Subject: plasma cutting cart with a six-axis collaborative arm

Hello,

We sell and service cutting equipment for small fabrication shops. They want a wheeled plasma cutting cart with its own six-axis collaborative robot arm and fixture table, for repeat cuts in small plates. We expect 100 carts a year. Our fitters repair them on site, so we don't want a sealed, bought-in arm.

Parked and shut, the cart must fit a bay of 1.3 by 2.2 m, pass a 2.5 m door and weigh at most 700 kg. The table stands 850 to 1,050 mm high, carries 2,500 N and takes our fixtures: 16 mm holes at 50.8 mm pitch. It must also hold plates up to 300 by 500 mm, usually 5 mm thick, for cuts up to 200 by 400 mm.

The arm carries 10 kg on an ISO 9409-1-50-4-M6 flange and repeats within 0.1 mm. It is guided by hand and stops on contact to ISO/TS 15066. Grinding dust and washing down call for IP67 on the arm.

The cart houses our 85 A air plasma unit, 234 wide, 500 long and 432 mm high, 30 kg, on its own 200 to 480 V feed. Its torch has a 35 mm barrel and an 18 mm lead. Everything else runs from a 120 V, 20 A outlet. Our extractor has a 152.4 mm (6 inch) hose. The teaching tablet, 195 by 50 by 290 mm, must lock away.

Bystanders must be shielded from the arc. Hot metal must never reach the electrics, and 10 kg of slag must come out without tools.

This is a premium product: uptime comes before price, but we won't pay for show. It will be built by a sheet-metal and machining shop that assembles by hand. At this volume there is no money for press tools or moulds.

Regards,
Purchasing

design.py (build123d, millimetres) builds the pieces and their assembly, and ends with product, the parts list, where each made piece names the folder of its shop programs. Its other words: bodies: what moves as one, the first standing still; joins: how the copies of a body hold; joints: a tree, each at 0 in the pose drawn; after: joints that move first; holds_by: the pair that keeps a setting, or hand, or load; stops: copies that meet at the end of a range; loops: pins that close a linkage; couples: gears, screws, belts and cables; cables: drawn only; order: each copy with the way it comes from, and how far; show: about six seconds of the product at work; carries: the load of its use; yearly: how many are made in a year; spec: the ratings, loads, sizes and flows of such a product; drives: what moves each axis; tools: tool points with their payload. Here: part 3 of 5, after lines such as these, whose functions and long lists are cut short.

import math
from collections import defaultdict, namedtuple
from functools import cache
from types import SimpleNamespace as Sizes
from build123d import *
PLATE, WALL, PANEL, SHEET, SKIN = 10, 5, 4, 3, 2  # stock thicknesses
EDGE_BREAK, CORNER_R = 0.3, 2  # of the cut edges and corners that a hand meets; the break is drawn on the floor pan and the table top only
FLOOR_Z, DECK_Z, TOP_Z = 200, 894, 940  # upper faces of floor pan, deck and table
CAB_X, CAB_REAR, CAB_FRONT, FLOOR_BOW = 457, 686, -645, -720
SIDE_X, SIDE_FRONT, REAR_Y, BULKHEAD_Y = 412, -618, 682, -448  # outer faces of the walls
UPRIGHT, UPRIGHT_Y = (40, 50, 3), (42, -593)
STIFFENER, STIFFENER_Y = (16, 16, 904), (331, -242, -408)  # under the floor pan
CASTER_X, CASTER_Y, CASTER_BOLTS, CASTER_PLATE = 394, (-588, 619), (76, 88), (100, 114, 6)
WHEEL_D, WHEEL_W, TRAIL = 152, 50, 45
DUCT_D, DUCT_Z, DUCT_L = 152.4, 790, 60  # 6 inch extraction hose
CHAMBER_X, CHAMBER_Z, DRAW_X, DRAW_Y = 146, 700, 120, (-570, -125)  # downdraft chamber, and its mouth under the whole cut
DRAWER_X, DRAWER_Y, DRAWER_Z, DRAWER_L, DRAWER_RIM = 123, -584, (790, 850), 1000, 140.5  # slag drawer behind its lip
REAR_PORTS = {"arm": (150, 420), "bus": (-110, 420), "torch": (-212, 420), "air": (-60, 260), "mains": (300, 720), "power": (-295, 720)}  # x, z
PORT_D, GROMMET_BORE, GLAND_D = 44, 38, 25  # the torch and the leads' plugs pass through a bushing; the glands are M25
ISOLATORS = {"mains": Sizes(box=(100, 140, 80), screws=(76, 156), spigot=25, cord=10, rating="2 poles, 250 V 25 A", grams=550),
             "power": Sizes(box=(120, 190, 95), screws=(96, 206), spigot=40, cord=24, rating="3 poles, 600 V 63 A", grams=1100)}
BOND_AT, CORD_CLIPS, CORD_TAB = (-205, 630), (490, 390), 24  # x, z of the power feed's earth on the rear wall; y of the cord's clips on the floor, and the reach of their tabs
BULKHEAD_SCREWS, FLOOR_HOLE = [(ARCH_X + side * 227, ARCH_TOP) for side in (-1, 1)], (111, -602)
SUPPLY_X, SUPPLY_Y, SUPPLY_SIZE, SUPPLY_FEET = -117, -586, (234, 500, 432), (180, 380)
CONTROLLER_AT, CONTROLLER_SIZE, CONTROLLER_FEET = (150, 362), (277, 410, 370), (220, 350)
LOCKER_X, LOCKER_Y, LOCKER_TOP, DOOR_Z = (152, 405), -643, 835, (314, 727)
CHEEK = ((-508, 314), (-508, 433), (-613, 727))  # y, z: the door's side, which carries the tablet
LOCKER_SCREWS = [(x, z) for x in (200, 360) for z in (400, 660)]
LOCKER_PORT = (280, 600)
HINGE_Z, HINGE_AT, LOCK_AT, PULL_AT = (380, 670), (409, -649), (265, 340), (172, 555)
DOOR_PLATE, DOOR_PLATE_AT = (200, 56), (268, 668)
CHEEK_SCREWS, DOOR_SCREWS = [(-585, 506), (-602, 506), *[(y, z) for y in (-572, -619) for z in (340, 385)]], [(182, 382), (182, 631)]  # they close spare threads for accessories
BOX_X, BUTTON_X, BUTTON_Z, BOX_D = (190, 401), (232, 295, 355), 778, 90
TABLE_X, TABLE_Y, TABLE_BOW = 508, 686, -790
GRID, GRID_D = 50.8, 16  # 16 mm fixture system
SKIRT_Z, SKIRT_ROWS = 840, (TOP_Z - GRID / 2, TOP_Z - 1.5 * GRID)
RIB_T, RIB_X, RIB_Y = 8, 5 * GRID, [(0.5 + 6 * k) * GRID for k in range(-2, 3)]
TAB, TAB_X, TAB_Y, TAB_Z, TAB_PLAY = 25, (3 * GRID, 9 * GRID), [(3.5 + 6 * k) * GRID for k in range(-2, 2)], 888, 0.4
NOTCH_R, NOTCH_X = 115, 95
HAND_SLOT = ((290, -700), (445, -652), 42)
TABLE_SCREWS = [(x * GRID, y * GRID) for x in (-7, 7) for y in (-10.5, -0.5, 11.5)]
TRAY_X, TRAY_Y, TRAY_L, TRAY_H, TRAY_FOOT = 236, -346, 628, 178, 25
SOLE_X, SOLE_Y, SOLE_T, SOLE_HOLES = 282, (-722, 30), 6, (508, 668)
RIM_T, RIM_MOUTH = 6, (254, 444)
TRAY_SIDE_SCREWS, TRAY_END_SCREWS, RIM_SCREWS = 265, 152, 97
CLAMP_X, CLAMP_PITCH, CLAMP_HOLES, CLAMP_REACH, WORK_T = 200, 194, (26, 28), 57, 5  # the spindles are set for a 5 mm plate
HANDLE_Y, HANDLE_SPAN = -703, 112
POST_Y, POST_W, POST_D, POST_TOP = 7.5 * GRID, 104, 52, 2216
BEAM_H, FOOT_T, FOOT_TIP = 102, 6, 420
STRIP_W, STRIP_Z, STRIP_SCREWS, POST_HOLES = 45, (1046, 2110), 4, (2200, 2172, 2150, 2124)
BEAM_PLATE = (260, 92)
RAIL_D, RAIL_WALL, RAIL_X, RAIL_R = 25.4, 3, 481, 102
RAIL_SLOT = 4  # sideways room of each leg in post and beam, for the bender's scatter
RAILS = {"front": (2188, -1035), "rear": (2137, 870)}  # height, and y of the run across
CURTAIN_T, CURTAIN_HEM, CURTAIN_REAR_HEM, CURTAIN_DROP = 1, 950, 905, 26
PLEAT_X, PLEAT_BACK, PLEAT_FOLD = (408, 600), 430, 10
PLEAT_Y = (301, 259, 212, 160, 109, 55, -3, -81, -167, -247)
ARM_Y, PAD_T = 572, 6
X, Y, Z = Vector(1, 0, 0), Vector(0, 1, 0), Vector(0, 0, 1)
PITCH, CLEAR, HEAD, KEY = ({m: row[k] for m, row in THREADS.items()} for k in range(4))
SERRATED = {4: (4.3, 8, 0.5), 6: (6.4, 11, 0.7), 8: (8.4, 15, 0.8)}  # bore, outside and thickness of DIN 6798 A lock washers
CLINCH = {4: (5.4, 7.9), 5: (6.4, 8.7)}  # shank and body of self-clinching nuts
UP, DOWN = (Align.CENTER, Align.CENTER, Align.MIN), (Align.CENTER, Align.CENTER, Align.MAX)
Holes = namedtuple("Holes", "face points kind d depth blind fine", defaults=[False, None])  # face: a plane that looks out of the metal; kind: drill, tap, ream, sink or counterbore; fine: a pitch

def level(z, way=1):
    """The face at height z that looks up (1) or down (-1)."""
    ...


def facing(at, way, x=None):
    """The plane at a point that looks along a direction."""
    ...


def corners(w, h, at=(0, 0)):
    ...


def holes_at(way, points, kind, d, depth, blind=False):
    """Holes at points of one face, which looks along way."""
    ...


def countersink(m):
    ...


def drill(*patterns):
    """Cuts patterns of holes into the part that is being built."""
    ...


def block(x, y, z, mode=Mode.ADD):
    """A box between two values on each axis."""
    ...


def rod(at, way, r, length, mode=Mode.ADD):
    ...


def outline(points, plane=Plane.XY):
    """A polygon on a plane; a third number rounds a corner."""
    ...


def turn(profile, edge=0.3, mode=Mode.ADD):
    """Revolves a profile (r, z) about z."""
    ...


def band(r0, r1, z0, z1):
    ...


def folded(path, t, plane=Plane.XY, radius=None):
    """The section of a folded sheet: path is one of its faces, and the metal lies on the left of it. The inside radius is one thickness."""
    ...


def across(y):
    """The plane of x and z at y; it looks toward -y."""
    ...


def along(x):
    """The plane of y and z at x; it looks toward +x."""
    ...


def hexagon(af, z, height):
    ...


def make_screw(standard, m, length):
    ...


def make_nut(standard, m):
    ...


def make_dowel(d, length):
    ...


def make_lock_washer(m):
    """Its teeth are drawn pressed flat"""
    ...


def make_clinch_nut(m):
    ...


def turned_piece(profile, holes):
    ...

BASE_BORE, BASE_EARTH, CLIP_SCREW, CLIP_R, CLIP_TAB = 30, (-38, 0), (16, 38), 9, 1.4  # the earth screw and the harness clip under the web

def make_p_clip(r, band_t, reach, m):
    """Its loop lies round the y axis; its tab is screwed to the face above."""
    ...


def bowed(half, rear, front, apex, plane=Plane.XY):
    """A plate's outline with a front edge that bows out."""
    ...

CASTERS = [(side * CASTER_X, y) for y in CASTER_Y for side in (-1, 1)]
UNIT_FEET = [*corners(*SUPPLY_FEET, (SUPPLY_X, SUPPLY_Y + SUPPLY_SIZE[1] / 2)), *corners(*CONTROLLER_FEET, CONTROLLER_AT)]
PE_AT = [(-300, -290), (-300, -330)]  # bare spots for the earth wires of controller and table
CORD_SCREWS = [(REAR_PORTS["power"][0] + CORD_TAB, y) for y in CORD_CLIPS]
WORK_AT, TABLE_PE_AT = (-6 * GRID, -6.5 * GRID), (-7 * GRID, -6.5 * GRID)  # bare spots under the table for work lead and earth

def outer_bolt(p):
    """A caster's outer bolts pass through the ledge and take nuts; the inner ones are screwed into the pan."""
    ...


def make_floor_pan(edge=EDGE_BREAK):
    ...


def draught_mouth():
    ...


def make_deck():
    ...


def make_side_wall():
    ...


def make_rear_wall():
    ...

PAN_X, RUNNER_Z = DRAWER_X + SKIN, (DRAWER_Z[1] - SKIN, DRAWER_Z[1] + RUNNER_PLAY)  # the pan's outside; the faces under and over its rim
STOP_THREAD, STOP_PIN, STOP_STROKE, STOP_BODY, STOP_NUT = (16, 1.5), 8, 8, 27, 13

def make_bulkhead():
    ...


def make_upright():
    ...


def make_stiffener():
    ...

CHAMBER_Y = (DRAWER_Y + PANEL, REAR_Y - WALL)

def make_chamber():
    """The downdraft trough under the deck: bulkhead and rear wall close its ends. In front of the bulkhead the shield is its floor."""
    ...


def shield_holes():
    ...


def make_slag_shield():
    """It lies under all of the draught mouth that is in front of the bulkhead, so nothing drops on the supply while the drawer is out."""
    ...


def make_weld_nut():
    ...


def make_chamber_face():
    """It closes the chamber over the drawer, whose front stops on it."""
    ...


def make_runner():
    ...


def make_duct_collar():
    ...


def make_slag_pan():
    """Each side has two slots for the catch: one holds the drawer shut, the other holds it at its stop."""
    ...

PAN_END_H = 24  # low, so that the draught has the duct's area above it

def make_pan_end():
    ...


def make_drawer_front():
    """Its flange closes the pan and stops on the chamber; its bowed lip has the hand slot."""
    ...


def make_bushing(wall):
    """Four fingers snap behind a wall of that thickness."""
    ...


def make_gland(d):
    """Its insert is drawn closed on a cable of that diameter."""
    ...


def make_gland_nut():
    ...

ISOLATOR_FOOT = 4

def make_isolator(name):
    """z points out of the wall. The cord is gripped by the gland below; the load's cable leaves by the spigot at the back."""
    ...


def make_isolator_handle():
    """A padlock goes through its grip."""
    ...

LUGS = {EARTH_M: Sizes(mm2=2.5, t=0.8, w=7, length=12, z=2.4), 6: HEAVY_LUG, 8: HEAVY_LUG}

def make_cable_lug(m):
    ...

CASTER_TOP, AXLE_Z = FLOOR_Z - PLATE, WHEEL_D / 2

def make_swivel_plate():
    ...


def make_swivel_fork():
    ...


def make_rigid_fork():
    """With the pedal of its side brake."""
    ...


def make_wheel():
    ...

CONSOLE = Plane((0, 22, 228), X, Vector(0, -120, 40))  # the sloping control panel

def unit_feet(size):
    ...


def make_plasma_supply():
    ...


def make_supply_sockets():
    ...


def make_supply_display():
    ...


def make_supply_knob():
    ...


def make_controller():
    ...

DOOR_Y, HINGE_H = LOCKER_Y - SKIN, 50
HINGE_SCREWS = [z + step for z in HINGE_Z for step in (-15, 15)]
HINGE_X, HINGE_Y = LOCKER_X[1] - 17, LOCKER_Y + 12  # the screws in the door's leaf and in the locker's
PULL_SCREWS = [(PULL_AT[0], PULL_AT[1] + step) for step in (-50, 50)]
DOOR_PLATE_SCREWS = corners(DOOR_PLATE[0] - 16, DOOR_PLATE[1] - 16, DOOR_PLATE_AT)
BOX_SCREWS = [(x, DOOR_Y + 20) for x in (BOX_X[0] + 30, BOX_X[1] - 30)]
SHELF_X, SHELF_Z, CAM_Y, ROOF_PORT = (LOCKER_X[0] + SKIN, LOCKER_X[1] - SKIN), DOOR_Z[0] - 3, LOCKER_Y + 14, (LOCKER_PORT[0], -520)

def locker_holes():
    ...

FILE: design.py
def make_locker():
    (x0, x1), (low, knee, top) = LOCKER_X, CHEEK
    with BuildPart() as shell:
        extrude(folded([(x1, LOCKER_Y), (x1, BULKHEAD_Y), (x0, BULKHEAD_Y), (x0, LOCKER_Y)], SKIN, level(FLOOR_Z)), LOCKER_TOP - FLOOR_Z)
        gap = [(DOOR_Y, low[1] - 2), (low[0] + 2, low[1] - 2), (knee[0] + 2, knee[1]), (top[0] + 2, top[1]), (top[0] + 2, LOCKER_TOP), (DOOR_Y, LOCKER_TOP)]
        extrude(outline(gap, along(x0)), SKIN, mode=Mode.SUBTRACT)
        drill(Holes(across(BULKHEAD_Y - SKIN), LOCKER_SCREWS, "drill", 5, SKIN), Holes(across(BULKHEAD_Y - SKIN), [LOCKER_PORT], "drill", PORT_D + 10, SKIN), *locker_holes())
    return shell.part


def make_locker_plinth():
    with BuildPart() as plinth:
        extrude(folded([(BULKHEAD_Y - 3 * SKIN, SHELF_Z), (LOCKER_Y, SHELF_Z), (LOCKER_Y, FLOOR_Z)], SKIN, along(SHELF_X[0])), SHELF_X[1] - SHELF_X[0])
        block((LOCK_AT[0] - 45, LOCK_AT[0] + 45), (CAM_Y - 1, CAM_Y + 5), (SHELF_Z - SKIN, SHELF_Z), Mode.SUBTRACT)  # the lock's cam drops in here
    return plinth.part


def make_locker_roof():
    with BuildPart() as roof:
        block(SHELF_X, (LOCKER_Y, BULKHEAD_Y - 3 * SKIN), (0, SKIN))
        drill(Holes(level(SKIN), BOX_SCREWS, "drill", CLEAR[5], SKIN), Holes(level(SKIN), [ROOF_PORT], "drill", PORT_D, SKIN))
    return roof.part


def door_holes():
    return [Holes(across(DOOR_Y), [(HINGE_X, z) for z in HINGE_SCREWS] + PULL_SCREWS + DOOR_PLATE_SCREWS + DOOR_SCREWS, "drill", CLINCH[4][0], SKIN),
            holes_at(-X, [(LOCKER_X[0], y, z) for y, z in CHEEK_SCREWS], "drill", CLINCH[4][0], SKIN)]


def make_locker_door():
    (x0, x1), (low, knee, top) = LOCKER_X, CHEEK
    with BuildPart() as door:
        extrude(folded([(x0, low[0]), (x0, DOOR_Y), (x1, DOOR_Y)], SKIN, level(DOOR_Z[0])), DOOR_Z[1] - DOOR_Z[0])
        extrude(outline([knee, (knee[0], top[1]), top], along(x0)), SKIN, mode=Mode.SUBTRACT)
        drill(Holes(across(DOOR_Y), [LOCK_AT], "drill", 19.2, SKIN), *door_holes())
    return door.part


def name_plate(size, m):
    with BuildPart() as plate:
        with BuildSketch():
            RectangleRounded(*size, 3)
            with GridLocations(size[0] - 16, size[1] - 16, 2, 2):
                Circle(CLEAR[m] / 2, mode=Mode.SUBTRACT)
        extrude(amount=SKIN)
    return plate.part


def make_door_plate():
    return name_plate(DOOR_PLATE, 4)


def make_beam_plate():
    return name_plate(BEAM_PLATE, 4)


def make_door_pull():
    with BuildPart() as pull:
        extrude(folded([(16, 18), (16, 0), (-9, 0)][::-1], SKIN, across(65)), 130)
        drill(Holes(level(SKIN), [(0, z - PULL_AT[1]) for _, z in PULL_SCREWS], "drill", CLEAR[4], SKIN))
    return pull.part


def make_hinge_leaf(moving):
    """About the hinge's pin; the fixed leaf has the pin and the outer knuckles."""
    x, y, half = LOCKER_X[1] - HINGE_AT[0], DOOR_Y - HINGE_AT[1], HINGE_H / 2
    with BuildPart() as leaf:
        if moving:
            block((x - 28, x - 0.6), (y - 2, y), (-half, half))
            block((x - 1, 0), (y - 2, y - 0.5), (-9.9, 9.9))
            Cylinder(4, 19.8)
            Hole(2.03)
            drill(Holes(across(y - 2), [(HINGE_X - HINGE_AT[0], z) for z in (-15, 15)], "drill", CLEAR[4], 2))
        else:
            block((x, x + 2), (y + 0.6, y + 24), (-half, half))
            for z in (-half, 10):
                block((x + 0.5, x + 2), (0, y + 1), (z, z + half - 10))
                rod((0, 0, z), Z, 4, half - 10)
            Cylinder(2, HINGE_H)
            drill(Holes(along(x + 2), [(HINGE_Y - HINGE_AT[1], z) for z in (-15, 15)], "drill", CLEAR[4], 2))
    return leaf.part


def make_lock_barrel():
    """z points out of the door."""
    return turned_piece([(6.05, -12), (9.5, -12), (9.5, 0), (11.5, 0), (10.5, 3), (7.05, 3), (7.05, 1), (6.05, 1)], [])


def make_lock_nut():
    with BuildPart() as nut:
        hexagon(22, 0, 4)
        Hole(9.5)
    return nut.part


CAM_SEAT, CAM_SQUARE, CAM_T = DOOR_Y - CAM_Y, 6, 2


def make_lock_plug():
    with BuildPart() as plug:
        turn([(0, CAM_SEAT), (8, CAM_SEAT), (8, -12.05), (6, -12.05), (6, 1.05), (7, 1.05), (7, 3), (0, 3)], 0)
        block((-0.8, 0.8), (-4, 4), (0, 3), Mode.SUBTRACT)
        block((-CAM_SQUARE / 2, CAM_SQUARE / 2), (-CAM_SQUARE / 2, CAM_SQUARE / 2), (CAM_SEAT - CAM_T + 0.2, CAM_SEAT))
        drill(Holes(level(CAM_SEAT - CAM_T, -1), [(0, 0)], "drill", 4, 8))
    return plug.part


def make_lock_cam():
    with BuildPart() as cam:
        with BuildSketch(level(CAM_SEAT - CAM_T)):
            with Locations((0, -16)):
                SlotOverall(48, 16, rotation=90)
            Rectangle(CAM_SQUARE + 0.1, CAM_SQUARE + 0.1, mode=Mode.SUBTRACT)
        extrude(amount=CAM_T)
    return cam.part


TABLET, TABLET_Y, HOLDER_H = (195, 50, 290), -550, 45


def make_tablet_holder():
    """A channel on the locker's shelf, which keeps the tablet upright."""
    half = TABLET[1] / 2 + 3 + SKIN
    with BuildPart() as holder:
        extrude(folded([(-half, HOLDER_H), (-half, 0), (half, 0), (half, HOLDER_H)], SKIN, along(-75)), 150)
    return holder.part


def make_tablet():
    with BuildPart() as tablet:
        Box(*TABLET, align=UP)
        fillet(tablet.edges().filter_by(Axis.Y), 14)
        block((-72, 72), (-TABLET[1] / 2, 2 - TABLET[1] / 2), (30, 250), Mode.SUBTRACT)
        rod((60, 0, TABLET[2]), Z, 14, 18)  # its stop button
    return tablet.part


BOX_Z = (DOOR_Z[1] + 1 + SKIN, LOCKER_TOP)


def box_holes():
    return [Holes(level(BOX_Z[0], -1), [(x, -y) for x, y in BOX_SCREWS], "drill", CLEAR[5], SKIN)]


def box_corner_holes():
    return [Holes(across(DOOR_Y), corners(BOX_X[1] - BOX_X[0] - 26, BOX_Z[1] - BOX_Z[0] - 26, (sum(BOX_X) / 2, sum(BOX_Z) / 2)), "drill", CLINCH[4][0], SKIN)]


def make_button_box():
    (x0, x1), (z0, z1), back = BOX_X, BOX_Z, DOOR_Y + 32
    with BuildPart() as box:
        extrude(folded([(x0, DOOR_Y + BOX_D), (x0, DOOR_Y), (x1, DOOR_Y), (x1, DOOR_Y + BOX_D)], SKIN, level(z0 + 6)), z1 - z0 - 12)
        extrude(folded([(back, z1), (DOOR_Y, z1), (DOOR_Y, z0), (back, z0)], SKIN, along(x0 + 6)), x1 - x0 - 12)
        drill(Holes(across(DOOR_Y), [(x, BUTTON_Z) for x in BUTTON_X], "drill", 22.5, SKIN), *box_holes(), *box_corner_holes())  # IEC 60947-5-1 panel holes
    return box.part


BUTTON_DEPTH, LEGEND_T, BEZEL, BUTTON_STROKE = 42, 1, 9, 4


def make_button_body():
    """The bezel, threaded shank and contacts of a 22 mm operator; z points out of the panel."""
    floor = -2 * BUTTON_STROKE
    return turned_piece([(0, -BUTTON_DEPTH), (10, -BUTTON_DEPTH), (10, -14), (11, -14), (11, 0), (14.5, 0), (14.5, BEZEL, 1), (9.1, BEZEL), (9.1, floor), (0, floor)], [])


def plunger(*head):
    """What moves in an operator: a stem that is pushed in until it meets the floor of its bore, and a head."""
    turn([(0, -BUTTON_STROKE), (9, -BUTTON_STROKE), *head])


def make_start_cap():
    with BuildPart() as cap:
        plunger((9, 13), (0, 14))
    return cap.part


def make_selector_knob():
    with BuildPart() as knob:
        plunger((9, BEZEL + 0.1), (13, BEZEL + 0.1), (13, BEZEL + 2), (0, BEZEL + 2))
        extrude(outline([(-12.5, BEZEL + 2), (12.5, BEZEL + 2), (12, 24, 3), (-12, 24, 3)], along(-3)), 6)
    return knob.part


def make_stop_mushroom():
    with BuildPart() as mushroom:
        plunger((9, 14), (14.5, 14), (14.5, 16), (20, 19), (20, 31), (15, 35), (0, 36))
    return mushroom.part


def make_legend(stop):
    with BuildPart() as legend:
        with BuildSketch():
            if stop:
                Circle(30)
            else:
                with Locations((0, 8)):
                    RectangleRounded(44, 52, 3)
            Circle(11.25, mode=Mode.SUBTRACT)
        extrude(amount=LEGEND_T)
    return legend.part


def make_button_nut():
    return turned_piece(band(11, 14.5, 0, 6), [])


# ---------------------------------------------------------------- fixture table
UNDER, RIB_H = TOP_Z - PLATE, TOP_Z - PLATE - DECK_Z
SIDE_SCREWS = corners(2 * (TRAY_X + 14), 2 * TRAY_SIDE_SCREWS, (0, TRAY_Y))
END_SCREWS = corners(2 * TRAY_END_SCREWS, TRAY_L + 28, (0, TRAY_Y))
FOOT_BOLTS = corners(18 * GRID, 32, (0, POST_Y))


def grid_holes():
    """The fixture grid, less what the arm's notch, the draught mouth, the hand slots and the bow take away."""
    def free(x, y):
        notch = math.hypot(x, y - ARM_Y) < NOTCH_R + GRID_D + 4 or y > ARM_Y and abs(x) < NOTCH_X + GRID_D + 4
        mouth = abs(x) < DRAW_X + GRID_D + 4 and DRAW_Y[0] - GRID_D - 4 < y < DRAW_Y[1] + GRID_D + 4
        return not (notch or mouth or y < -TABLE_Y + GRID and abs(x) > HAND_SLOT[0][0] - GRID)
    return [(x, y) for y in (GRID * j for j in range(-14, 14)) for x in (GRID * (i + 0.5) for i in range(-10, 10)) if free(x, y)]


STRAP_AT = (GRID, -12 * GRID)  # a copper strap takes the cutting current from the tray's rim to a bare spot on the table


def table_holes():
    return [Holes(level(PLATE), [*SIDE_SCREWS, *END_SCREWS, STRAP_AT, TABLE_PE_AT], "tap", 6, PLATE), Holes(level(PLATE), [WORK_AT], "tap", 8, PLATE),
            Holes(level(PLATE), FOOT_BOLTS, "tap", 10, PLATE), Holes(level(PLATE), TABLE_SCREWS, "sink", 10, PLATE)]


def make_table_top(edge=EDGE_BREAK):
    (xa, ya), (xb, yb), width = HAND_SLOT
    with BuildPart() as top:
        with BuildSketch() as plan:
            add(bowed(TABLE_X, TABLE_Y, -TABLE_Y, TABLE_BOW))
            with Locations((0, ARM_Y)):
                Circle(NOTCH_R, mode=Mode.SUBTRACT)
                Rectangle(2 * NOTCH_X, TABLE_Y, align=(Align.CENTER, Align.MIN), mode=Mode.SUBTRACT)
            fillet(plan.vertices().filter_by(lambda v: abs(abs(v.X) - NOTCH_X) < 0.01), CORNER_R)
            draught_mouth()
            for side in (-1, 1):
                SlotCenterPoint((side * (xa + xb) / 2, (ya + yb) / 2), (side * xb, yb), width, mode=Mode.SUBTRACT)
        extrude(amount=PLATE)
        if edge:
            chamfer(top.edges().filter_by(Plane.XY), edge)
        with BuildSketch():
            with Locations(*[(side * x, y) for side in (-1, 1) for x in TAB_X for y in RIB_Y]):
                Rectangle(TAB + TAB_PLAY, RIB_T + TAB_PLAY)
            with Locations(*[(side * RIB_X, y) for side in (-1, 1) for y in TAB_Y]):
                Rectangle(RIB_T + TAB_PLAY, TAB + TAB_PLAY)
            for points, d in (([*SIDE_SCREWS, *END_SCREWS, STRAP_AT, TABLE_PE_AT], 6), ([WORK_AT], 8), (FOOT_BOLTS, 10), (TABLE_SCREWS, CLEAR[10]), (grid_holes(), GRID_D)):
                with Locations(*points):
                    Circle(d / 2)
        extrude(amount=PLATE, mode=Mode.SUBTRACT)
        with Locations(*[(x, y, PLATE) for x, y in TABLE_SCREWS]):
            countersink(10)
    return top.part


def make_skirt():
    with BuildPart() as skirt:
        with BuildSketch(along(0)):
            add(outline([(-TABLE_Y, UNDER), (-TABLE_Y, SKIRT_Z, 12), (TABLE_Y, SKIRT_Z, 12), (TABLE_Y, UNDER)]))
            with Locations(*[(y, TAB_Z) for y in RIB_Y]):
                Rectangle(RIB_T + TAB_PLAY, TAB + TAB_PLAY, mode=Mode.SUBTRACT)
        extrude(amount=PLATE)
        drill(Holes(along(PLATE), [(GRID * j, z) for j in range(-13, 14) for z in SKIRT_ROWS], "drill", GRID_D, PLATE))
    return skirt.part


def cross_rib(start):
    """From x = start to the skirt: it stands on the deck, and drops beside it."""
    end, drop = TABLE_X - PLATE, CAB_X + 5
    with BuildPart() as rib:
        extrude(outline([(start, DECK_Z), (drop, DECK_Z), (drop, SKIRT_Z + 25), (end, SKIRT_Z + 25), (end, UNDER), (start, UNDER)], across(RIB_T / 2)), RIB_T)
        for x in TAB_X:
            block((x - TAB / 2, x + TAB / 2), (-RIB_T / 2, RIB_T / 2), (UNDER, TOP_Z))
        block((end, TABLE_X), (-RIB_T / 2, RIB_T / 2), (TAB_Z - TAB / 2, TAB_Z + TAB / 2))
        block((RIB_X - (RIB_T + TAB_PLAY) / 2, RIB_X + (RIB_T + TAB_PLAY) / 2), (-RIB_T, RIB_T), (UNDER - RIB_H / 2, UNDER), Mode.SUBTRACT)
        if start == 0:
            mirror(about=Plane.YZ)
    return rib.part


def make_cross_rib():
    return cross_rib(0)


def make_rear_rib():
    """A pair stands beside the arm's notch, and a pair beside the draught mouth."""
    return cross_rib(NOTCH_R + 10)


def make_long_rib():
    with BuildPart() as rib:
        block((-RIB_T / 2, RIB_T / 2), (CAB_FRONT + 5, CAB_REAR - 10), (DECK_Z, UNDER))
        for y in TAB_Y:
            block((-RIB_T / 2, RIB_T / 2), (y - TAB / 2, y + TAB / 2), (UNDER, TOP_Z))
        for y in RIB_Y:
            block((-RIB_T, RIB_T), (y - (RIB_T + TAB_PLAY) / 2, y + (RIB_T + TAB_PLAY) / 2), (DECK_Z, DECK_Z + RIB_H / 2 + TAB_PLAY), Mode.SUBTRACT)
    return rib.part


SPACER = (20, 4)  # tube and wall


def make_table_spacer():
    with BuildPart() as spacer:
        turn(band(SPACER[0] / 2 - SPACER[1], SPACER[0] / 2, 0, RIB_H), 0)
    return spacer.part


# ---------------------------------------------------------------- cutting tray
HANDLE_SCREWS = [(side * HANDLE_SPAN / 2, HANDLE_Y) for side in (-1, 1)]
RIM_INSET = 17
RIM_HOLES = corners(2 * (TRAY_X - RIM_INSET), 2 * RIM_SCREWS) + corners(2 * RIM_SCREWS, TRAY_L - 2 * RIM_INSET)
CLAMPS = [(side, k * CLAMP_PITCH) for side in (-1, 1) for k in (-1, 0, 1)]


def sole_holes():
    return [Holes(level(0, -1), [(x, -y) for x, y in HANDLE_SCREWS], "sink", 6, SOLE_T)]


def make_tray_sole():
    """It is open under the whole cut, so that slag and cut-outs drop into the drawer, and has a window for the strap's lug."""
    with BuildPart() as sole:
        with BuildSketch():
            with Locations((0, sum(SOLE_Y) / 2)):
                RectangleRounded(2 * SOLE_X, SOLE_Y[1] - SOLE_Y[0], 6)
            draught_mouth()
            with Locations((STRAP_AT[0] - 28, STRAP_AT[1])):
                SlotOverall(86, 28, mode=Mode.SUBTRACT)
            with Locations(*corners(*SOLE_HOLES, (0, TRAY_Y))):
                Circle(CLEAR[8] / 2, mode=Mode.SUBTRACT)
        extrude(amount=SOLE_T)
        drill(Holes(level(SOLE_T), SIDE_SCREWS + END_SCREWS, "drill", 7.5, SOLE_T), *sole_holes())
    return sole.part


def tray_wall_holes():
    return [Holes(level(TRAY_H), [(-RIM_INSET, side * RIM_SCREWS) for side in (-1, 1)], "drill", CLINCH[5][0], SHEET)]


def tray_wall(length, screws, top):
    """Its outer face lies on x = 0; top is the length of the flange under the rim."""
    with BuildPart() as wall:
        extrude(folded([(-28, TRAY_H - SHEET), (-SHEET, TRAY_H - SHEET), (-SHEET, 0), (TRAY_FOOT, 0)], SHEET, across(length / 2)), length)
        for side in (-1, 1):
            block((-30, 1), (side * top / 2, side * length), (TRAY_H - 3 * SHEET, TRAY_H), Mode.SUBTRACT)
        drill(Holes(level(SHEET), [(14, -screws), (14, screws)], "drill", 7.5, SHEET), *tray_wall_holes())
    return wall.part


def make_tray_side():
    return tray_wall(TRAY_L, TRAY_SIDE_SCREWS, TRAY_L)


def make_tray_end():
    return tray_wall(2 * (TRAY_X - SHEET) - 2, TRAY_END_SCREWS, 2 * (TRAY_X - 31))

def rim_holes():
    return [Holes(level(RIM_T), RIM_HOLES, "sink", 5, RIM_T), Holes(level(RIM_T), [p for side, y in CLAMPS for p in corners(*CLAMP_HOLES, (side * CLAMP_X, y))], "tap", 5, RIM_T),
            Holes(level(RIM_T), [(STRAP_AT[0], STRAP_AT[1] - TRAY_Y)], "tap", 6, RIM_T)]


def make_tray_rim():
    with BuildPart() as rim:
        with BuildSketch():
            RectangleRounded(2 * TRAY_X - 4, TRAY_L - 4, 4)
            RectangleRounded(*RIM_MOUTH, 4, mode=Mode.SUBTRACT)
        extrude(amount=RIM_T)
        drill(*rim_holes())
    return rim.part


def make_tray_handle():
    half = HANDLE_SPAN / 2
    with BuildPart() as handle:
        arch = [(-half - 14, 0), (-half + 10, 0), (-half + 14, 34, 10), (half - 14, 34, 10), (half - 10, 0), (half + 14, 0), (half + 4, 50, 18), (-half - 4, 50, 18)]
        extrude(outline(arch, across(11)), 22)
        drill(Holes(level(0, -1), [(-half, 0), (half, 0)], "drill", 6, 14))
    return handle.part


CLAMP_FOOT, CLAMP_SWING = 2.5, 120
# x and z of a clamp's four rivets; x points to the work. Shut, the knee lies 0.7 past the line from heel to top, and the lever's stop bears on the link.
CLAMP_PIVOT, CLAMP_TOP, CLAMP_KNEE, CLAMP_HEEL = (10, 26), (0, 49), (-6.5, 33), (-16, 14)
RIVET_R, LINK_R, INNER_LEAF, OUTER_LEAF = 2.5, 4.5, 3, 5  # rivet and link; half the width of arm and link, and of the lever over them


def cross_pin(at, r, half, mode=Mode.ADD):
    rod((at[0], -half, at[1]), Y, r, 2 * half, mode)


def leaves(points, inner, outer):
    """A pair of side plates."""
    extrude(outline(points, across(outer)), outer - inner)
    extrude(outline(points, across(-inner)), outer - inner)


def make_toggle_clamp():
    """The foot, with the rivets of arm and link."""
    with BuildPart() as clamp:
        with BuildSketch():
            RectangleRounded(CLAMP_HOLES[0] + 14, CLAMP_HOLES[1] + 14, 4)
            with GridLocations(*CLAMP_HOLES, 2, 2):
                Circle(CLEAR[5] / 2, mode=Mode.SUBTRACT)
        extrude(amount=CLAMP_FOOT)
        leaves([(-20, 0), (20, 0), (16, 34, 5), (-24, 18, 5)], OUTER_LEAF + 0.1, OUTER_LEAF + 2)
        for at in (CLAMP_PIVOT, CLAMP_HEEL):
            cross_pin(at, RIVET_R, OUTER_LEAF + 3)
    return clamp.part


def make_clamp_arm():
    """With the spindle and its two nuts."""
    with BuildPart() as arm:
        extrude(outline([(7, 20, 4), (CLAMP_REACH + 8, 24, 2), (CLAMP_REACH + 8, 36, 2), (16, 36, 8), (3, 57, 4), (-8, 50, 4)], across(INNER_LEAF)), 2 * INNER_LEAF)
        cross_pin(CLAMP_PIVOT, LINK_R, OUTER_LEAF)
        rod((CLAMP_REACH, 0, WORK_T + 8), Z, 3, 35)
        rod((CLAMP_REACH, 0, WORK_T + 15), Z, 6, 21)
        for at in (CLAMP_PIVOT, CLAMP_TOP):
            cross_pin(at, RIVET_R + 0.05, OUTER_LEAF, Mode.SUBTRACT)
    return arm.part


def make_clamp_link():
    with BuildPart() as link:
        with BuildSketch(across(INNER_LEAF)):
            SlotArc(Edge.make_line(CLAMP_HEEL, CLAMP_KNEE), 2 * LINK_R)
        extrude(amount=2 * INNER_LEAF)
        cross_pin(CLAMP_HEEL, LINK_R - 0.5, OUTER_LEAF)
        for at in (CLAMP_HEEL, CLAMP_KNEE):
            cross_pin(at, RIVET_R + 0.05, OUTER_LEAF, Mode.SUBTRACT)
    return link.part


def make_clamp_lever():
    down = (Vector(CLAMP_HEEL) - Vector(CLAMP_KNEE)).normalized()
    stop = Vector(CLAMP_KNEE) + down * 9 - Z.cross(down) * (LINK_R + 1.52)
    with BuildPart() as lever:
        leaves([(-36, 34), (-17, 23, 3), (0, 28, 5), (8, 52, 5), (-2, 57, 5), (-36, 44)], INNER_LEAF + 0.1, OUTER_LEAF)
        block((-36, -30), (-OUTER_LEAF, OUTER_LEAF), (34, 44))
        block((-62, -30), (-3, 3), (34, 44))
        for at in (CLAMP_TOP, CLAMP_KNEE):
            cross_pin(at, RIVET_R, OUTER_LEAF + 1)
        cross_pin((stop.X, stop.Y), 1.5, OUTER_LEAF)
    return lever.part


def make_clamp_grip():
    with BuildPart() as grip:
        extrude(outline([(-104, 30, 8), (-54, 32, 2), (-54, 46, 2), (-104, 48, 8)], across(7)), 14)
        block((-62, -50), (-3, 3), (34, 44), Mode.SUBTRACT)
    return grip.part


def make_clamp_tip():
    return turned_piece([(0, 0), (5, 0), (7, 8), (7, 15), (3, 15), (3, 8), (0, 8)], [])


# ---------------------------------------------------------------- gantry and curtain
POST_X, POST_FRONT, POST_REAR, FOOT_Z = TABLE_X + PANEL, POST_Y - POST_W / 2, POST_Y + POST_W / 2, TOP_Z + FOOT_T
STRIP_HOLES = [STRIP_Z[0] + 18 + k * (STRIP_Z[1] - STRIP_Z[0] - 36) / (STRIP_SCREWS - 1) for k in range(STRIP_SCREWS)]
POST_BOLTS = [(POST_Y + GRID / 2, SKIRT_ROWS[0]), (POST_Y - GRID / 2, SKIRT_ROWS[1])]
BEAM_Y, BEAM_SCREWS = POST_FRONT - PANEL, corners(BEAM_PLATE[0] - 16, BEAM_PLATE[1] - 16, (0, POST_TOP - BEAM_H / 2 - 8))


def post_holes(side):
    return [holes_at(X * side, [(side * POST_X, POST_Y, z) for z in STRIP_HOLES], "drill", CLINCH[5][0], PANEL)]


def rail_slots(y, x, tube, screw):
    """Level slots through a flange at y: one for a rail's leg, one for the other rail's screw."""
    with BuildSketch(across(y)) as slots:
        for z, width in ((tube, RAIL_D + 0.6), (screw, CLEAR[10])):
            with Locations((x, z)):
                SlotCenterToCenter(RAIL_SLOT, width)
    extrude(slots.sketch, -PANEL, mode=Mode.SUBTRACT)


def make_post(side):
    """A channel, open toward the table; each rail passes one flange and is screwed to the other."""
    (front, _), (rear, _) = RAILS["front"], RAILS["rear"]
    with BuildPart() as post:
        extrude(folded([(POST_X - POST_D, POST_FRONT), (POST_X, POST_FRONT), (POST_X, POST_REAR), (POST_X - POST_D, POST_REAR)], PANEL, level(FOOT_Z)), POST_TOP - FOOT_Z)
        block((TABLE_X, POST_X), (POST_FRONT + 2 * PANEL, POST_REAR - 2 * PANEL), (SKIRT_Z, FOOT_Z))
        drill(Holes(along(POST_X), corners(GRID, GRID, (POST_Y, sum(SKIRT_ROWS) / 2)), "drill", CLEAR[12], PANEL), Holes(along(POST_X), [(POST_Y, z) for z in POST_HOLES], "drill", 11, PANEL))
        rail_slots(POST_FRONT, RAIL_X, front, rear)
        rail_slots(POST_REAR - PANEL, RAIL_X, rear, front)
        drill(*post_holes(1))
        if side < 0:
            mirror(about=Plane.YZ, mode=Mode.REPLACE)
    return post.part


def make_post_foot():
    """Its straight edge lies on x = 0, against the post."""
    half, tip = POST_W / 2 + 4, FOOT_TIP - TABLE_X
    with BuildPart() as foot:
        extrude(outline([(0, -half, 2), (0, half, 2), (-POST_D - 2, half, 6), (tip, 14, 6), (tip, -14, 6), (-POST_D - 2, -half, 6)]), FOOT_T)
        drill(Holes(level(FOOT_T), [(x - TABLE_X, y - POST_Y) for x, y in FOOT_BOLTS if x > 0], "drill", CLEAR[10], FOOT_T))
    return foot.part


def make_post_strip():
    with BuildPart() as strip:
        with BuildSketch():
            RectangleRounded(STRIP_W, STRIP_Z[1] - STRIP_Z[0], 3)
            with Locations(*[(0, z - sum(STRIP_Z) / 2) for z in STRIP_HOLES]):
                Circle(3.5, mode=Mode.SUBTRACT)
        extrude(amount=SKIN)
    return strip.part


def beam_holes():
    return [Holes(across(BEAM_Y), BEAM_SCREWS, "tap", 4, PANEL)]


def make_beam():
    with BuildPart() as beam:
        extrude(folded([(BEAM_Y + 32, POST_TOP), (BEAM_Y, POST_TOP), (BEAM_Y, POST_TOP - BEAM_H)], PANEL, along(-POST_X + 6)), 2 * POST_X - 12)
        for side in (-1, 1):
            block((side * (POST_X - POST_D - 3), side * POST_X), (BEAM_Y - 1, POST_REAR), (POST_TOP - 2 * PANEL - 2, POST_TOP), Mode.SUBTRACT)
            rail_slots(BEAM_Y, side * RAIL_X, RAILS["front"][0], RAILS["rear"][0])
        drill(*beam_holes())
    return beam.part


RAIL_END = {"front": POST_REAR - PANEL, "rear": POST_FRONT + PANEL}


def rail_length(which):
    return abs(RAILS[which][1] - RAIL_END[which])


def make_rail(which):
    """A U of tube, from its ends on y = 0 toward +y."""
    with BuildPart() as rail:
        with BuildLine():
            FilletPolyline((-RAIL_X, 0), (-RAIL_X, rail_length(which)), (RAIL_X, rail_length(which)), (RAIL_X, 0), radius=RAIL_R)
        with BuildSketch(across(0)):
            with Locations((-RAIL_X, 0)):
                Circle(RAIL_D / 2)
                Circle(RAIL_D / 2 - RAIL_WALL, mode=Mode.SUBTRACT)
        sweep()
    return rail.part


def make_tube_insert():
    return turned_piece(band(5, RAIL_D / 2 - RAIL_WALL - 0.15, -25, 0), [])


RING_R, RING_WIRE, EYELET, WAVE, WAVE_STEP = 26, 0.8, 4, 22, 66
EYELET_WALL, RING_SKEW = 1, 43  # the pleats turn the front rings so far on their rail
RING_DROP = RING_R - RING_WIRE - RAIL_D / 2  # from the rail's axis to the ring's centre
EYELET_DROP = RING_DROP + RING_R - RING_WIRE + EYELET - 0.55


def rear_waves():
    """The rear curtain's folds, and the places and headings at which it crosses under the straights of its rail."""
    y0, y1, folds, rings = POST_REAR + 14, RAILS["rear"][1], [], []
    for start, way, length in ((Vector(-RAIL_X, y0), Y, y1 - y0 - RAIL_R + 14), (Vector(RAIL_R - RAIL_X - 14, y1), X, 2 * (RAIL_X - RAIL_R + 14)), (Vector(RAIL_X, y1 - RAIL_R + 14), -Y, y1 - y0 - RAIL_R + 14)):
        count = 2 * round(length / WAVE_STEP / 2)
        folds += [start + way * (length * k / count) + Z.cross(way) * (WAVE * (-1) ** k) for k in range(count + 1)]
        rings += [(start + way * (length * (k + 0.5) / count), way, (b - a).normalized()) for k, (a, b) in enumerate(zip(folds[-count - 1:], folds[-count:])) if k % 2 or k == 0]
    return folds, rings


def front_pleats():
    """The front curtain, 3.7 m of it for 3.6 m of rail, pushed back into deep double pleats beside the far post. Every leg that runs outward has a ring."""
    (inner, outer), half, gap = PLEAT_X, PLEAT_FOLD / 2, 4
    folds = [Vector(POST_X - POST_D - 4, POST_REAR - 24), Vector(POST_X - POST_D - 8, POST_FRONT + 14)]
    for start, tip in zip(PLEAT_Y[::2], PLEAT_Y[1::2]):
        folds += [Vector(x, y + side * width) for x, y, width in ((inner, start, half), (outer, tip + gap + half, half), (PLEAT_BACK, tip, PLEAT_FOLD + 1), (outer, tip - gap - half, half)) for side in (1, -1)]
    folds, heading = folds[:-1], Vector(math.sin(math.radians(RING_SKEW)), -math.cos(math.radians(RING_SKEW)))
    return folds, [(a + (b - a) * ((RAIL_X - a.X) / (b.X - a.X)), heading, (b - a).normalized()) for a, b in zip(folds, folds[1:]) if a.X < RAIL_X < b.X]


CURTAINS = {"rear": rear_waves(), "front": front_pleats()}


def make_curtain(which):
    (folds, rings), rail = CURTAINS[which], RAILS[which][0]
    with BuildPart() as curtain:
        extrude(folded([(p.X, p.Y) for p in folds], CURTAIN_T, level(CURTAIN_REAR_HEM), 30 if which == "rear" else 3), rail - CURTAIN_DROP - CURTAIN_REAR_HEM)
        block((-700, 700), (-700, TABLE_Y + 10), (0, CURTAIN_HEM), Mode.SUBTRACT)
        if which == "front":
            block((0, 700), (BEAM_Y - 8, POST_REAR), (0, FOOT_Z + 24), Mode.SUBTRACT)
            block((0, 700), (BEAM_Y - 8, POST_REAR), (POST_TOP - BEAM_H - 6, POST_TOP), Mode.SUBTRACT)  # it passes under the beam
        for at, _, way in rings:
            rod(at + Z * (rail - EYELET_DROP) - Z.cross(way) * 4, Z.cross(way), EYELET + EYELET_WALL, 8, Mode.SUBTRACT)
    return curtain.part


def make_eyelet():
    """The sheet lies between z = 0 and its thickness."""
    r = EYELET + EYELET_WALL
    return turned_piece([(EYELET, -0.5, 0), (r + 2.5, -0.5, 0), (r + 2.5, 0, 0), (r, 0), (r, CURTAIN_T), (r + 2.5, CURTAIN_T, 0), (r + 2.5, CURTAIN_T + 0.5, 0), (EYELET, CURTAIN_T + 0.5, 0)], [])


def make_curtain_ring():
    with BuildPart() as ring:
        Torus(RING_R, RING_WIRE)
    return ring.part


# ---------------------------------------------------------------- where each copy stands, what holds it, and the order of assembly
PIECES, SHAPES, PLACES, BODIES, JOINS = {}, {}, defaultdict(list), defaultdict(list, frame=[]), []
STEEL, STRONG, ALU, ALU_HARD = "mild steel S235", "structural steel S355", "aluminium 6061-T6", "aluminium 7075-T6"
WHITE, GREEN, GREY, BLACK, OXIDE = "#f0f0f0 paint", "#22b022 paint", "#58585a paint", "black paint", "blackened steel"
STOVE = "#a4a4a6 paint"  # silicone paint for 600 C
HERE = Location()


def made(name, material, finish, maker, *sizes):
    PIECES[name] = {"folder": name.lower().replace(" ", "_"), "material": material, "finish": finish}
    SHAPES[name] = (maker, sizes)
    return name


def bought(name, what, finish, maker, *sizes, **facts):
    PIECES[name] = {"bought": what, "finish": finish, **facts}
    SHAPES[name] = (maker, sizes)
    return name


def put(name, body, *places):
    """Places copies of a piece on a body, and gives their names."""
    names = [f"{name}-{len(PLACES[name]) + k + 1}" for k in range(len(places))]
    PLACES[name] += [p.location if isinstance(p, Plane) else p for p in places]
    BODIES[body] += names
    return names


def copies(name):
    maker, sizes = SHAPES[name]
    piece = maker(*sizes)
    return [place * piece for place in PLACES[name]]


def join(how, first, *others):
    JOINS.extend([a, b, how] for a in first for group in others for b in group)


def step(names, way=None, travel=0, **more):
    return {"put": names, **({"from": [round(v, 4) for v in way], "travel": travel} if way else {}), **more}


def group(name, steps, way=None, travel=0, **more):
    """Built on the bench, then put in as one."""
    return [{"group": name, "steps": steps}, step(["@" + name], way, travel, **more)]


def thread(m, start, end, male=False, pitch=None):
    return {"male": male, "d": m, "pitch": pitch or PITCH[m], "from": list(start), "to": list(end)}


def threads(holes):
    return [thread(holes.d, holes.face.from_local_coords((x, y, 0)), holes.face.from_local_coords((x, y, -holes.depth)), pitch=holes.fine) for x, y in holes.points]


def on(face, points, frame=HERE):
    return [frame * face.location * Pos(*p) for p in points]


# Cap screws are class 12.9. Every screw but those of lock nuts and cable lugs goes in with medium thread lock, which also seals the tool flange's through holes; the joins don't list it
SCREW_KINDS = {"cap": ("Cap screw", "ISO4762", "blackened steel"), "button": ("Button screw", "ISO7380", "zinc steel"), "sunk": ("Countersunk screw", "ISO10642", "blackened steel"), "hex": ("Hexagon bolt", "ISO4017", "zinc steel")}


def screws(kind, m, length, body, places, travel=None, path=None):
    """Places screws that all point one way, and gives their step."""
    title, standard, finish = SCREW_KINDS[kind]
    name = bought(f"{title} M{m}x{length}", f"{standard} M{m}x{length}", finish, make_screw, standard, m, length)
    names = put(name, body, *places)
    return step(names, path=path) if path else step(names, Plane(places[0]).z_dir, travel or length + 30)


def nuts(m, body, places, standard="ISO4032", **more):
    name = bought(f"{'Nut' if standard == 'ISO4032' else 'Lock nut'} M{m}", f"{standard} M{m}", "zinc steel", make_nut, standard, m)
    return step(put(name, body, *places), **(more or {"way": Plane(places[0]).z_dir, "travel": 30}))


def clinch_nuts(sheet, holes, body, frame=HERE):
    """Self-clinching nuts behind the holes of a thin sheet, and their step."""
    m = next(m for m, (shank, _) in CLINCH.items() if shank == holes.d)
    places = [frame * holes.face.location * Pos(x, y, -holes.depth) * Rot(180, 0, 0) for x, y in holes.points]
    names = put(bought(f"Clinch nut M{m}", f"CLINCH M{m}", "zinc steel", make_clinch_nut, m), body, *places)
    join("press", sheet, names)
    return step(names, Plane(places[0]).z_dir, 15)


def lug_on(m, length, face, body="frame", earth=False, travel=30, path=None):
    """A cable lug on bare metal, its serrated washer and its screw; the barrel points along the face's -y.
    An earth lug lies on its washer, which bites into the metal. A lug for the cutting current lies flat under it."""
    size, t = LUGS[m], SERRATED[m][2]
    lug = put(bought(f"Cable lug M{m}", f"cable lug {size.mm2:g} mm2 for M{m}, tinned", "copper", make_cable_lug, m, material="copper"), body, face.offset(t * earth))
    washer = put(bought(f"Lock washer M{m}", f"serrated lock washer DIN 6798 A for M{m}", "zinc steel", make_lock_washer, m, material="spring steel"), body, face.offset(size.t * (not earth)))
    way_in = {"path": path} if path else {"way": face.z_dir, "travel": travel}
    return [*[step(names, **way_in) for names in ((washer, lug) if earth else (lug, washer))], screws("cap", m, length, body, [face.offset(size.t + t).location], travel + length, path)]


def lug_mouth(m, face, earth=False, out=0):
    """Where the wire leaves a lug, or a point so far before it."""
    return face.from_local_coords((0, -LUGS[m].length - out, LUGS[m].z + SERRATED[m][2] * earth))


def bushings(sheet, wall, body, *places):
    names = put(bought(f"Cable bushing {wall}", f"snap bushing {PORT_D} x {GROMMET_BORE} for {wall} mm, nylon", "black plastic", make_bushing, wall, material="PA6"), body, *places)
    join("snap", sheet, names)
    return names


def dowel(d, length, body, place):
    return put(bought(f"Dowel {d}x{length}", f"ISO2338 {d}x{length}", "steel", make_dowel, d, length), body, place)


# ---- cabinet
floor = put(made("Floor pan", STEEL, WHITE, make_floor_pan), "frame", Pos(0, 0, FLOOR_Z - PLATE))
stiffeners = put(made("Floor stiffener", STEEL, WHITE, make_stiffener), "frame", *[Pos(0, y, FLOOR_Z - PLATE - STIFFENER[1] / 2) for y in STIFFENER_Y])
sides = put(made("Side wall", STEEL, WHITE, make_side_wall), "frame", Pos(-SIDE_X, 0, 0), Pos(SIDE_X - WALL, 0, 0))
uprights = put(made("Upright", STEEL, WHITE, make_upright), "frame", *[Pos(side * (SIDE_X + UPRIGHT[0] / 2), y, FLOOR_Z) for side in (-1, 1) for y in UPRIGHT_Y])
rear_wall = put(made("Rear wall", STEEL, WHITE, make_rear_wall), "frame", Pos(0, REAR_Y, 0))
bulkhead = put(made("Bulkhead", STEEL, WHITE, make_bulkhead), "frame", Pos(0, BULKHEAD_Y, 0))
chamber = put(made("Downdraft chamber", STEEL, WHITE, make_chamber), "frame", HERE)
chamber_face = put(made("Chamber face", STEEL, WHITE, make_chamber_face), "frame", Pos(0, DRAWER_Y, 0))
runners = put(made("Drawer runner", STEEL, WHITE, make_runner), "frame",
              *[Plane((side * (CHAMBER_X - PANEL), CHAMBER_Y[0] + DRAWER_L / 2, z), -X * side, Y * side * way) for z, way in zip(RUNNER_Z, (-1, 1)) for side in (-1, 1)])
shield = put(made("Slag shield", STEEL, WHITE, make_slag_shield), "frame", HERE)
STOP_FACE = shield_holes()[0].face
stop_nut = put(bought("Weld nut", "hexagon weld nut DIN 929 M{} x {}".format(*STOP_THREAD), WHITE, make_weld_nut, material=STEEL,
                      threads=[thread(STOP_THREAD[0], (0, 0, 0), (0, 0, STOP_NUT), pitch=STOP_THREAD[1])]), "frame", STOP_FACE)
collar = put(made("Duct collar", STEEL, WHITE, make_duct_collar), "frame", facing((0, REAR_Y, DUCT_Z), Y))
deck = put(made("Deck", STEEL, WHITE, make_deck), "frame", Pos(0, 0, DECK_Z - PLATE))
join("weld", floor, stiffeners, sides, uprights, rear_wall, bulkhead)
join("weld", deck, sides, uprights, rear_wall, bulkhead, chamber)
join("weld", rear_wall, sides, collar, chamber)
join("weld", chamber, runners, chamber_face, bulkhead)
join("weld", shield, chamber, bulkhead, stop_nut)
join("weld", sides[:1], uprights[:2])
join("weld", sides[1:], uprights[2:])
ORDER = [step(floor), step(stiffeners, -Z, 40), step(sides, Z, 60), step(uprights, Z, 720), step(rear_wall, Y, 60), step(bulkhead, Z, 720),
         *group("chamber", [step(chamber), step(runners, Z, 80), step(chamber_face, -Y, 20)], Z, 220), *group("shield", [step(shield), step(stop_nut, -X, 20)], -Y, 200), step(collar, Y, 40), step(deck, Z, 60)]

# A rear wheel is held by its caster's brake, whose pedal is drawn as part of the fork
WHEELS, SWIVELS = [], []
for k, (x, y) in enumerate(CASTERS):
    swivel, at = y < 0, Pos(x, y, 0)
    what = "swivel caster 152 x 50, 400 kg" if swivel else "rigid caster 152 x 50 with side brake, 400 kg"
    wheel, fork, axle = f"wheel {k + 1}", f"swivel {k + 1}" if swivel else "frame", (x, y + TRAIL * swivel, AXLE_Z)
    parts = put(bought("Swivel plate", what, "zinc steel", make_swivel_plate, grams=570), "frame", at) if swivel else []
    parts += put(bought("Swivel fork" if swivel else "Rigid fork", what, "zinc steel", make_swivel_fork if swivel else make_rigid_fork, grams=800 if swivel else 1400), fork, at)
    parts += put(bought("Swivel wheel" if swivel else "Braked wheel", what, "#3c3c3c rubber", make_wheel, grams=1000), wheel, facing(axle, X))
    if swivel:
        SWIVELS.append({"name": fork, "type": "hinge", "on": "frame", "moves": fork, "at": [x, y, CASTER_TOP - 10], "axis": [0, 0, 1]})
    WHEELS.append({"name": wheel, "type": "hinge", "on": fork, "moves": wheel, "at": list(axle), "axis": [1, 0, 0], **({} if swivel else {"holds_by": parts})})
    ORDER.append(step(parts, -Z, 60))
    for side in (-1, 1):
        bolts = [(u, v) for u, v in corners(*CASTER_BOLTS, (x, y)) if (u - x) * side > 0]
        length = 30 if outer_bolt(bolts[0]) else 16
        ORDER.append(screws("hex", 10, length, "frame", [facing((u, v, CASTER_TOP - CASTER_PLATE[2]), -Z, Y).location for u, v in bolts], path=[[0, 0, -length - 4], [40 * side, 0, 0], [0, 0, -170]]))
        ORDER += [nuts(10, "frame", on(level(FLOOR_Z), bolts), path=[[0, 0, 20], [60 * side, 0, 0]])] if outer_bolt(bolts[0]) else []

REAR = {name: Plane((x, REAR_Y, z), -X, Y) for name, (x, z) in REAR_PORTS.items()}
ports_rear = bushings(rear_wall, WALL, "frame", REAR["torch"])
port_front = bushings(bulkhead, PANEL, "frame", facing((LOCKER_PORT[0], BULKHEAD_Y, LOCKER_PORT[1]), -Y))
GLANDS = {"arm": 14, "bus": 9, "air": 12}  # the diameters of arm cable, bus cable and air hose
for name, d in GLANDS.items():
    gland = bought(f"Cable gland {d}", f"cable gland M{GLAND_D} x 1.5 for {d} mm, nylon", "black plastic", make_gland, d, material="PA6", threads=[thread(GLAND_D, (0, 0, 0), (0, 0, -13), True, 1.5)])
    gland_nut = bought("Gland nut", f"lock nut M{GLAND_D} x 1.5, nylon", "black plastic", make_gland_nut, material="PA6", threads=[thread(GLAND_D, (0, 0, 0), (0, 0, 6), pitch=1.5)])
    ORDER += [step(put(gland, "frame", REAR[name]), Y, 30), step(put(gland_nut, "frame", REAR[name].offset(-WALL - 6)), path=[[0, -120, 0], [0, 0, 500 - REAR_PORTS[name][1]], [600, 0, 0]])]
SWITCHES = []
for name, size in ISOLATORS.items():
    what, title, lid = f"enclosed padlockable isolator switch, {size.rating}, with cord gland M{size.spigot} and earth terminal, IP65", f"{name.title()} isolator", REAR[name].offset(size.box[2])
    parts = put(bought(title, what, "yellow plastic", make_isolator, name, grams=size.grams), "frame", REAR[name])
    parts += put(bought(f"{title} handle", what, "#b01818 plastic", make_isolator_handle, grams=40), title.lower(), lid)
    SWITCHES.append({"name": title.lower(), "type": "hinge", "on": "frame", "moves": title.lower(), "at": list(lid.origin), "axis": [0, 1, 0], "range": [0, 90], "holds_by": parts})
    ORDER += [step(parts, Y, 30), screws("button", 5, 10, "frame", on(REAR[name].offset(ISOLATOR_FOOT), corners(*size.screws)), 120)]
BOND_LUG, CORD_X, CORD_R = Plane((BOND_AT[0], REAR_Y - WALL, BOND_AT[1]), -X, -Y), REAR_PORTS["power"][0], ISOLATORS["power"].cord / 2 + CLIP_TAB
cord_clips = put(bought("Cord clamp", "P-clip 24 x 15 for M6, with rubber cushion", "zinc steel", make_p_clip, CORD_R, CLIP_TAB, CORD_TAB, 6, material=STEEL),
                 "frame", *[level(FLOOR_Z + CORD_R, -1).location * Pos(CORD_X, -y) for y in CORD_CLIPS])
ORDER += [*lug_on(6, 8, BOND_LUG, earth=True, path=[[0, -120, 0], [-400, 0, 0]]), step(cord_clips, Z, 40), screws("cap", 6, 10, "frame", on(level(FLOOR_Z + CLIP_TAB), CORD_SCREWS))]
what = "six-axis robot controller, 120 V 20 A, with breaker, fans, six 200 V servo amplifiers, two RS-485 feedback lines, 24 V supply, brake relays, encoder battery and two-channel safety processor"
controller = put(bought("Controller", what, "dark grey paint", make_controller, grams=20000, threads=threads(unit_feet(CONTROLLER_FEET))), "frame", Pos(*CONTROLLER_AT, FLOOR_Z))
SUPPLY, what = Pos(SUPPLY_X, SUPPLY_Y, FLOOR_Z), "air plasma supply Powermax85, 200 to 480 V, 25 to 85 A, with fan and cut-out"
supply = put(bought("Plasma supply", what, "#2c2c2e plastic", make_plasma_supply, grams=29500, threads=threads(unit_feet(SUPPLY_FEET)._replace(face=facing((0, SUPPLY_SIZE[1] / 2, 0), -Z)))), "frame", SUPPLY)
supply += put(bought("Supply sockets", what, "light grey plastic", make_supply_sockets, grams=150), "frame", SUPPLY)
supply += put(bought("Supply display", what, "light grey plastic", make_supply_display, grams=12), "frame", *on(CONSOLE.offset(-3), [(-62, 18)], SUPPLY))
supply += put(bought("Supply knob", what, "light grey plastic", make_supply_knob, grams=15), "frame", *on(CONSOLE.offset(-3), [(-2, 18), (58, 18)], SUPPLY))
FLOOR_LUGS = [Plane((*at, FLOOR_Z), X * way, Z) for at, way in zip(PE_AT, (-1, 1))]
ORDER += [step(ports_rear, Y, 30), step(port_front, -Y, 30), step(controller, path=[[0, 0, 100], [500, 0, 0]]), step(supply, -Y, 700),
          screws("cap", 6, 20, "frame", [facing((x, y, CASTER_TOP), -Z).location for x, y in UNIT_FEET]),
          *[s for face in FLOOR_LUGS for s in lug_on(6, 12, face, earth=True)], screws("button", 4, 6, "frame", on(across(BULKHEAD_Y), BULKHEAD_SCREWS), path=[[0, -20, 0], [30, 0, 0], [0, -300, 0]])]

# ---- locker, door and buttons
locker = put(made("Locker", STEEL, GREY, make_locker), "frame", HERE)
plinth = put(made("Locker plinth", STEEL, GREY, make_locker_plinth), "frame", HERE)
roof = put(made("Locker roof", STEEL, GREY, make_locker_roof), "frame", Pos(0, 0, BOX_Z[0] - SKIN))
port_roof = bushings(roof, SKIN, "frame", Pos(*ROOF_PORT, BOX_Z[0]))
join("weld", locker, plinth, roof)
box = put(made("Button box", STEEL, "light grey paint", make_button_box), "frame", HERE)
panel = [(x, BUTTON_Z) for x in BUTTON_X]
legends = put(bought("Legend plate", "legend plate for 22 mm buttons", "light grey plastic", make_legend, False, grams=3), "frame", *on(across(DOOR_Y), panel[:2]))
legends += put(bought("Stop legend", "round legend plate 60 for 22 mm stop buttons", "yellow plastic", make_legend, True, grams=4), "frame", *on(across(DOOR_Y), panel[2:]))
operators = []
for at, (name, head, what, finish, maker, kind, stroke) in zip(panel, (
        ("Start button", "Start cap", "push button 22 mm with return spring, 1 NO, 24 V 2 A", "green plastic", make_start_cap, "slide", BUTTON_STROKE),
        ("Torch selector", "Selector knob", "selector switch 22 mm with detent, 1 NO, 24 V 2 A", "black plastic", make_selector_knob, "hinge", 90),
        ("Emergency stop button", "Stop mushroom", "emergency stop button 22 mm, latching, pull to release, 2 NC, 24 V 2 A", "#b01818 plastic", make_stop_mushroom, "slide", BUTTON_STROKE))):
    place, body = on(across(DOOR_Y - LEGEND_T), [at])[0], head.lower()
    parts = put(bought(name, what, "light grey plastic", make_button_body, grams=50, threads=[thread(22, (0, 0, 0), (0, 0, -14), True, 1)]), "frame", place)
    parts += put(bought(head, what, finish, maker, grams=10), body, place)
    operators.append(step(parts, -Y, 60))
    SWITCHES.append({"name": name.lower(), "type": kind, "on": "frame", "moves": body, "at": list(place.position), "axis": [0, 1, 0], "range": [0, stroke], "holds_by": parts})
button_nuts = put(bought("Button nut", "ring nut M22x1", "black plastic", make_button_nut, grams=3, threads=[thread(22, (0, 0, 0), (0, 0, 6), pitch=1)]), "frame", *[facing((x, LOCKER_Y, z), Y) for x, z in panel])
DOOR = across(DOOR_Y)
door = put(made("Locker door", STEEL, GREY, make_locker_door), "door", HERE)
what = "friction hinge 50 mm, 1.2 N m"
hinge_leaves = put(bought("Hinge leaf", what, GREY, make_hinge_leaf, False, grams=25), "frame", *[Pos(*HINGE_AT, z) for z in HINGE_Z])
door_leaves = put(bought("Door leaf", what, GREY, make_hinge_leaf, True, grams=25), "door", *[Pos(*HINGE_AT, z) for z in HINGE_Z])
what = "cam lock 19 mm with detent"
barrel = put(bought("Lock barrel", what, "chrome", make_lock_barrel, grams=15, threads=[thread(19, (0, 0, 0), (0, 0, -12), True, 1)]), "door", *on(DOOR, [LOCK_AT]))
barrel += put(bought("Lock plug", what, "chrome", make_lock_plug, grams=15, threads=[thread(4, (0, 0, CAM_SEAT - CAM_T), (0, 0, CAM_SEAT - CAM_T + 8))]), "lock", *on(DOOR, [LOCK_AT]))
lock_nut = put(bought("Barrel nut", "thin nut M19x1", "zinc steel", make_lock_nut, material=STEEL, threads=[thread(19, (0, 0, 0), (0, 0, 4), pitch=1)]), "door", *on(DOOR.offset(-SKIN - 4), [LOCK_AT]))
cam = put(bought("Lock cam", "straight cam 32 mm for cam locks", "zinc steel", make_lock_cam, material=STEEL), "lock", *on(DOOR, [LOCK_AT]))
tablet = put(bought("Teach tablet", "tablet teach pendant with stop button and enabling switch, 24 V", "dark grey plastic", make_tablet, grams=1600), "frame", Pos(sum(LOCKER_X) / 2, TABLET_Y, SHELF_Z + SKIN))
holder = put(made("Tablet holder", STEEL, GREY, make_tablet_holder), "frame", Pos(sum(LOCKER_X) / 2, TABLET_Y, SHELF_Z))
join("weld", plinth, holder)
join("rests", tablet, holder)
ORDER += [*group("locker", [step(locker), clinch_nuts(locker, locker_holes()[0], "frame"), step(plinth, -Y, 220), step(holder, -Y, 220), step(roof, -Y, 220), step(port_roof, Z, 130),
                            *group("buttons", [step(box), clinch_nuts(box, box_corner_holes()[0], "frame"), screws("button", 4, 6, "frame", on(DOOR, box_corner_holes()[0].points)),
                                               step(legends, -Y, 20), *operators, step(button_nuts, Y, 100)], Z, 130),
                            screws("button", 5, 10, "frame", [facing((x, y, BOX_Z[0] - SKIN), -Z).location for x, y in BOX_SCREWS]),
                            nuts(5, "frame", on(level(BOX_Z[0] + SKIN), BOX_SCREWS), path=[[0, 0, 8], [0, 35, 0], [0, 0, 130]])], path=[[0, -4, 0], [0, 0, 8], [0, -320, 0]]),
          screws("button", 4, 6, "frame", on(across(BULKHEAD_Y - SKIN), LOCKER_SCREWS)), step(tablet, path=[[0, 0, HOLDER_H + 2], [0, -250, 0]]),
          *group("door", [step(door), *[clinch_nuts(door, holes, "door") for holes in door_holes()], screws("button", 4, 6, "door", on(DOOR, DOOR_SCREWS)),
                          screws("button", 4, 6, "door", on(door_holes()[1].face, door_holes()[1].points)), step(barrel, -Y, 30), step(lock_nut, Y, 30), step(cam, Y, 20), screws("button", 4, 6, "lock", [facing((LOCK_AT[0], CAM_Y + CAM_T, LOCK_AT[1]), Y).location]),
                          step(put(made("Door plate", STEEL, GREY, make_door_plate), "door", *on(DOOR, [DOOR_PLATE_AT])), -Y, 20),
                          step(put(made("Door pull", STEEL, "light grey paint", make_door_pull), "door", *on(DOOR, [PULL_AT])), -Y, 20),
                          screws("button", 4, 6, "door", on(DOOR.offset(SKIN), PULL_SCREWS + DOOR_PLATE_SCREWS))],
                 turn={"at": [LOCK_AT[0], CAM_Y + 1, SHELF_Z - 1], "axis": [1, 0, 0], "angle": 8}, path=[[0, -2, 14], [0, -250, 0]]),
          *[step([a, b], -Y, 40) for a, b in zip(hinge_leaves, door_leaves)], screws("button", 4, 6, "door", on(DOOR.offset(SKIN), [(HINGE_X, z) for z in HINGE_SCREWS])),
          screws("button", 4, 6, "frame", on(along(LOCKER_X[1] + SKIN), locker_holes()[0].points))]

# ---- slag drawer and guard
pan = put(made("Slag pan", STEEL, STOVE, make_slag_pan), "drawer", Pos(0, DRAWER_Y, 0))
pan_end = put(made("Pan end", STEEL, STOVE, make_pan_end), "drawer", facing((0, DRAWER_Y + DRAWER_L, DRAWER_Z[0] + PAN_END_H / 2), Y))
drawer_front = put(made("Drawer front", STEEL, STOVE, make_drawer_front), "drawer", HERE)
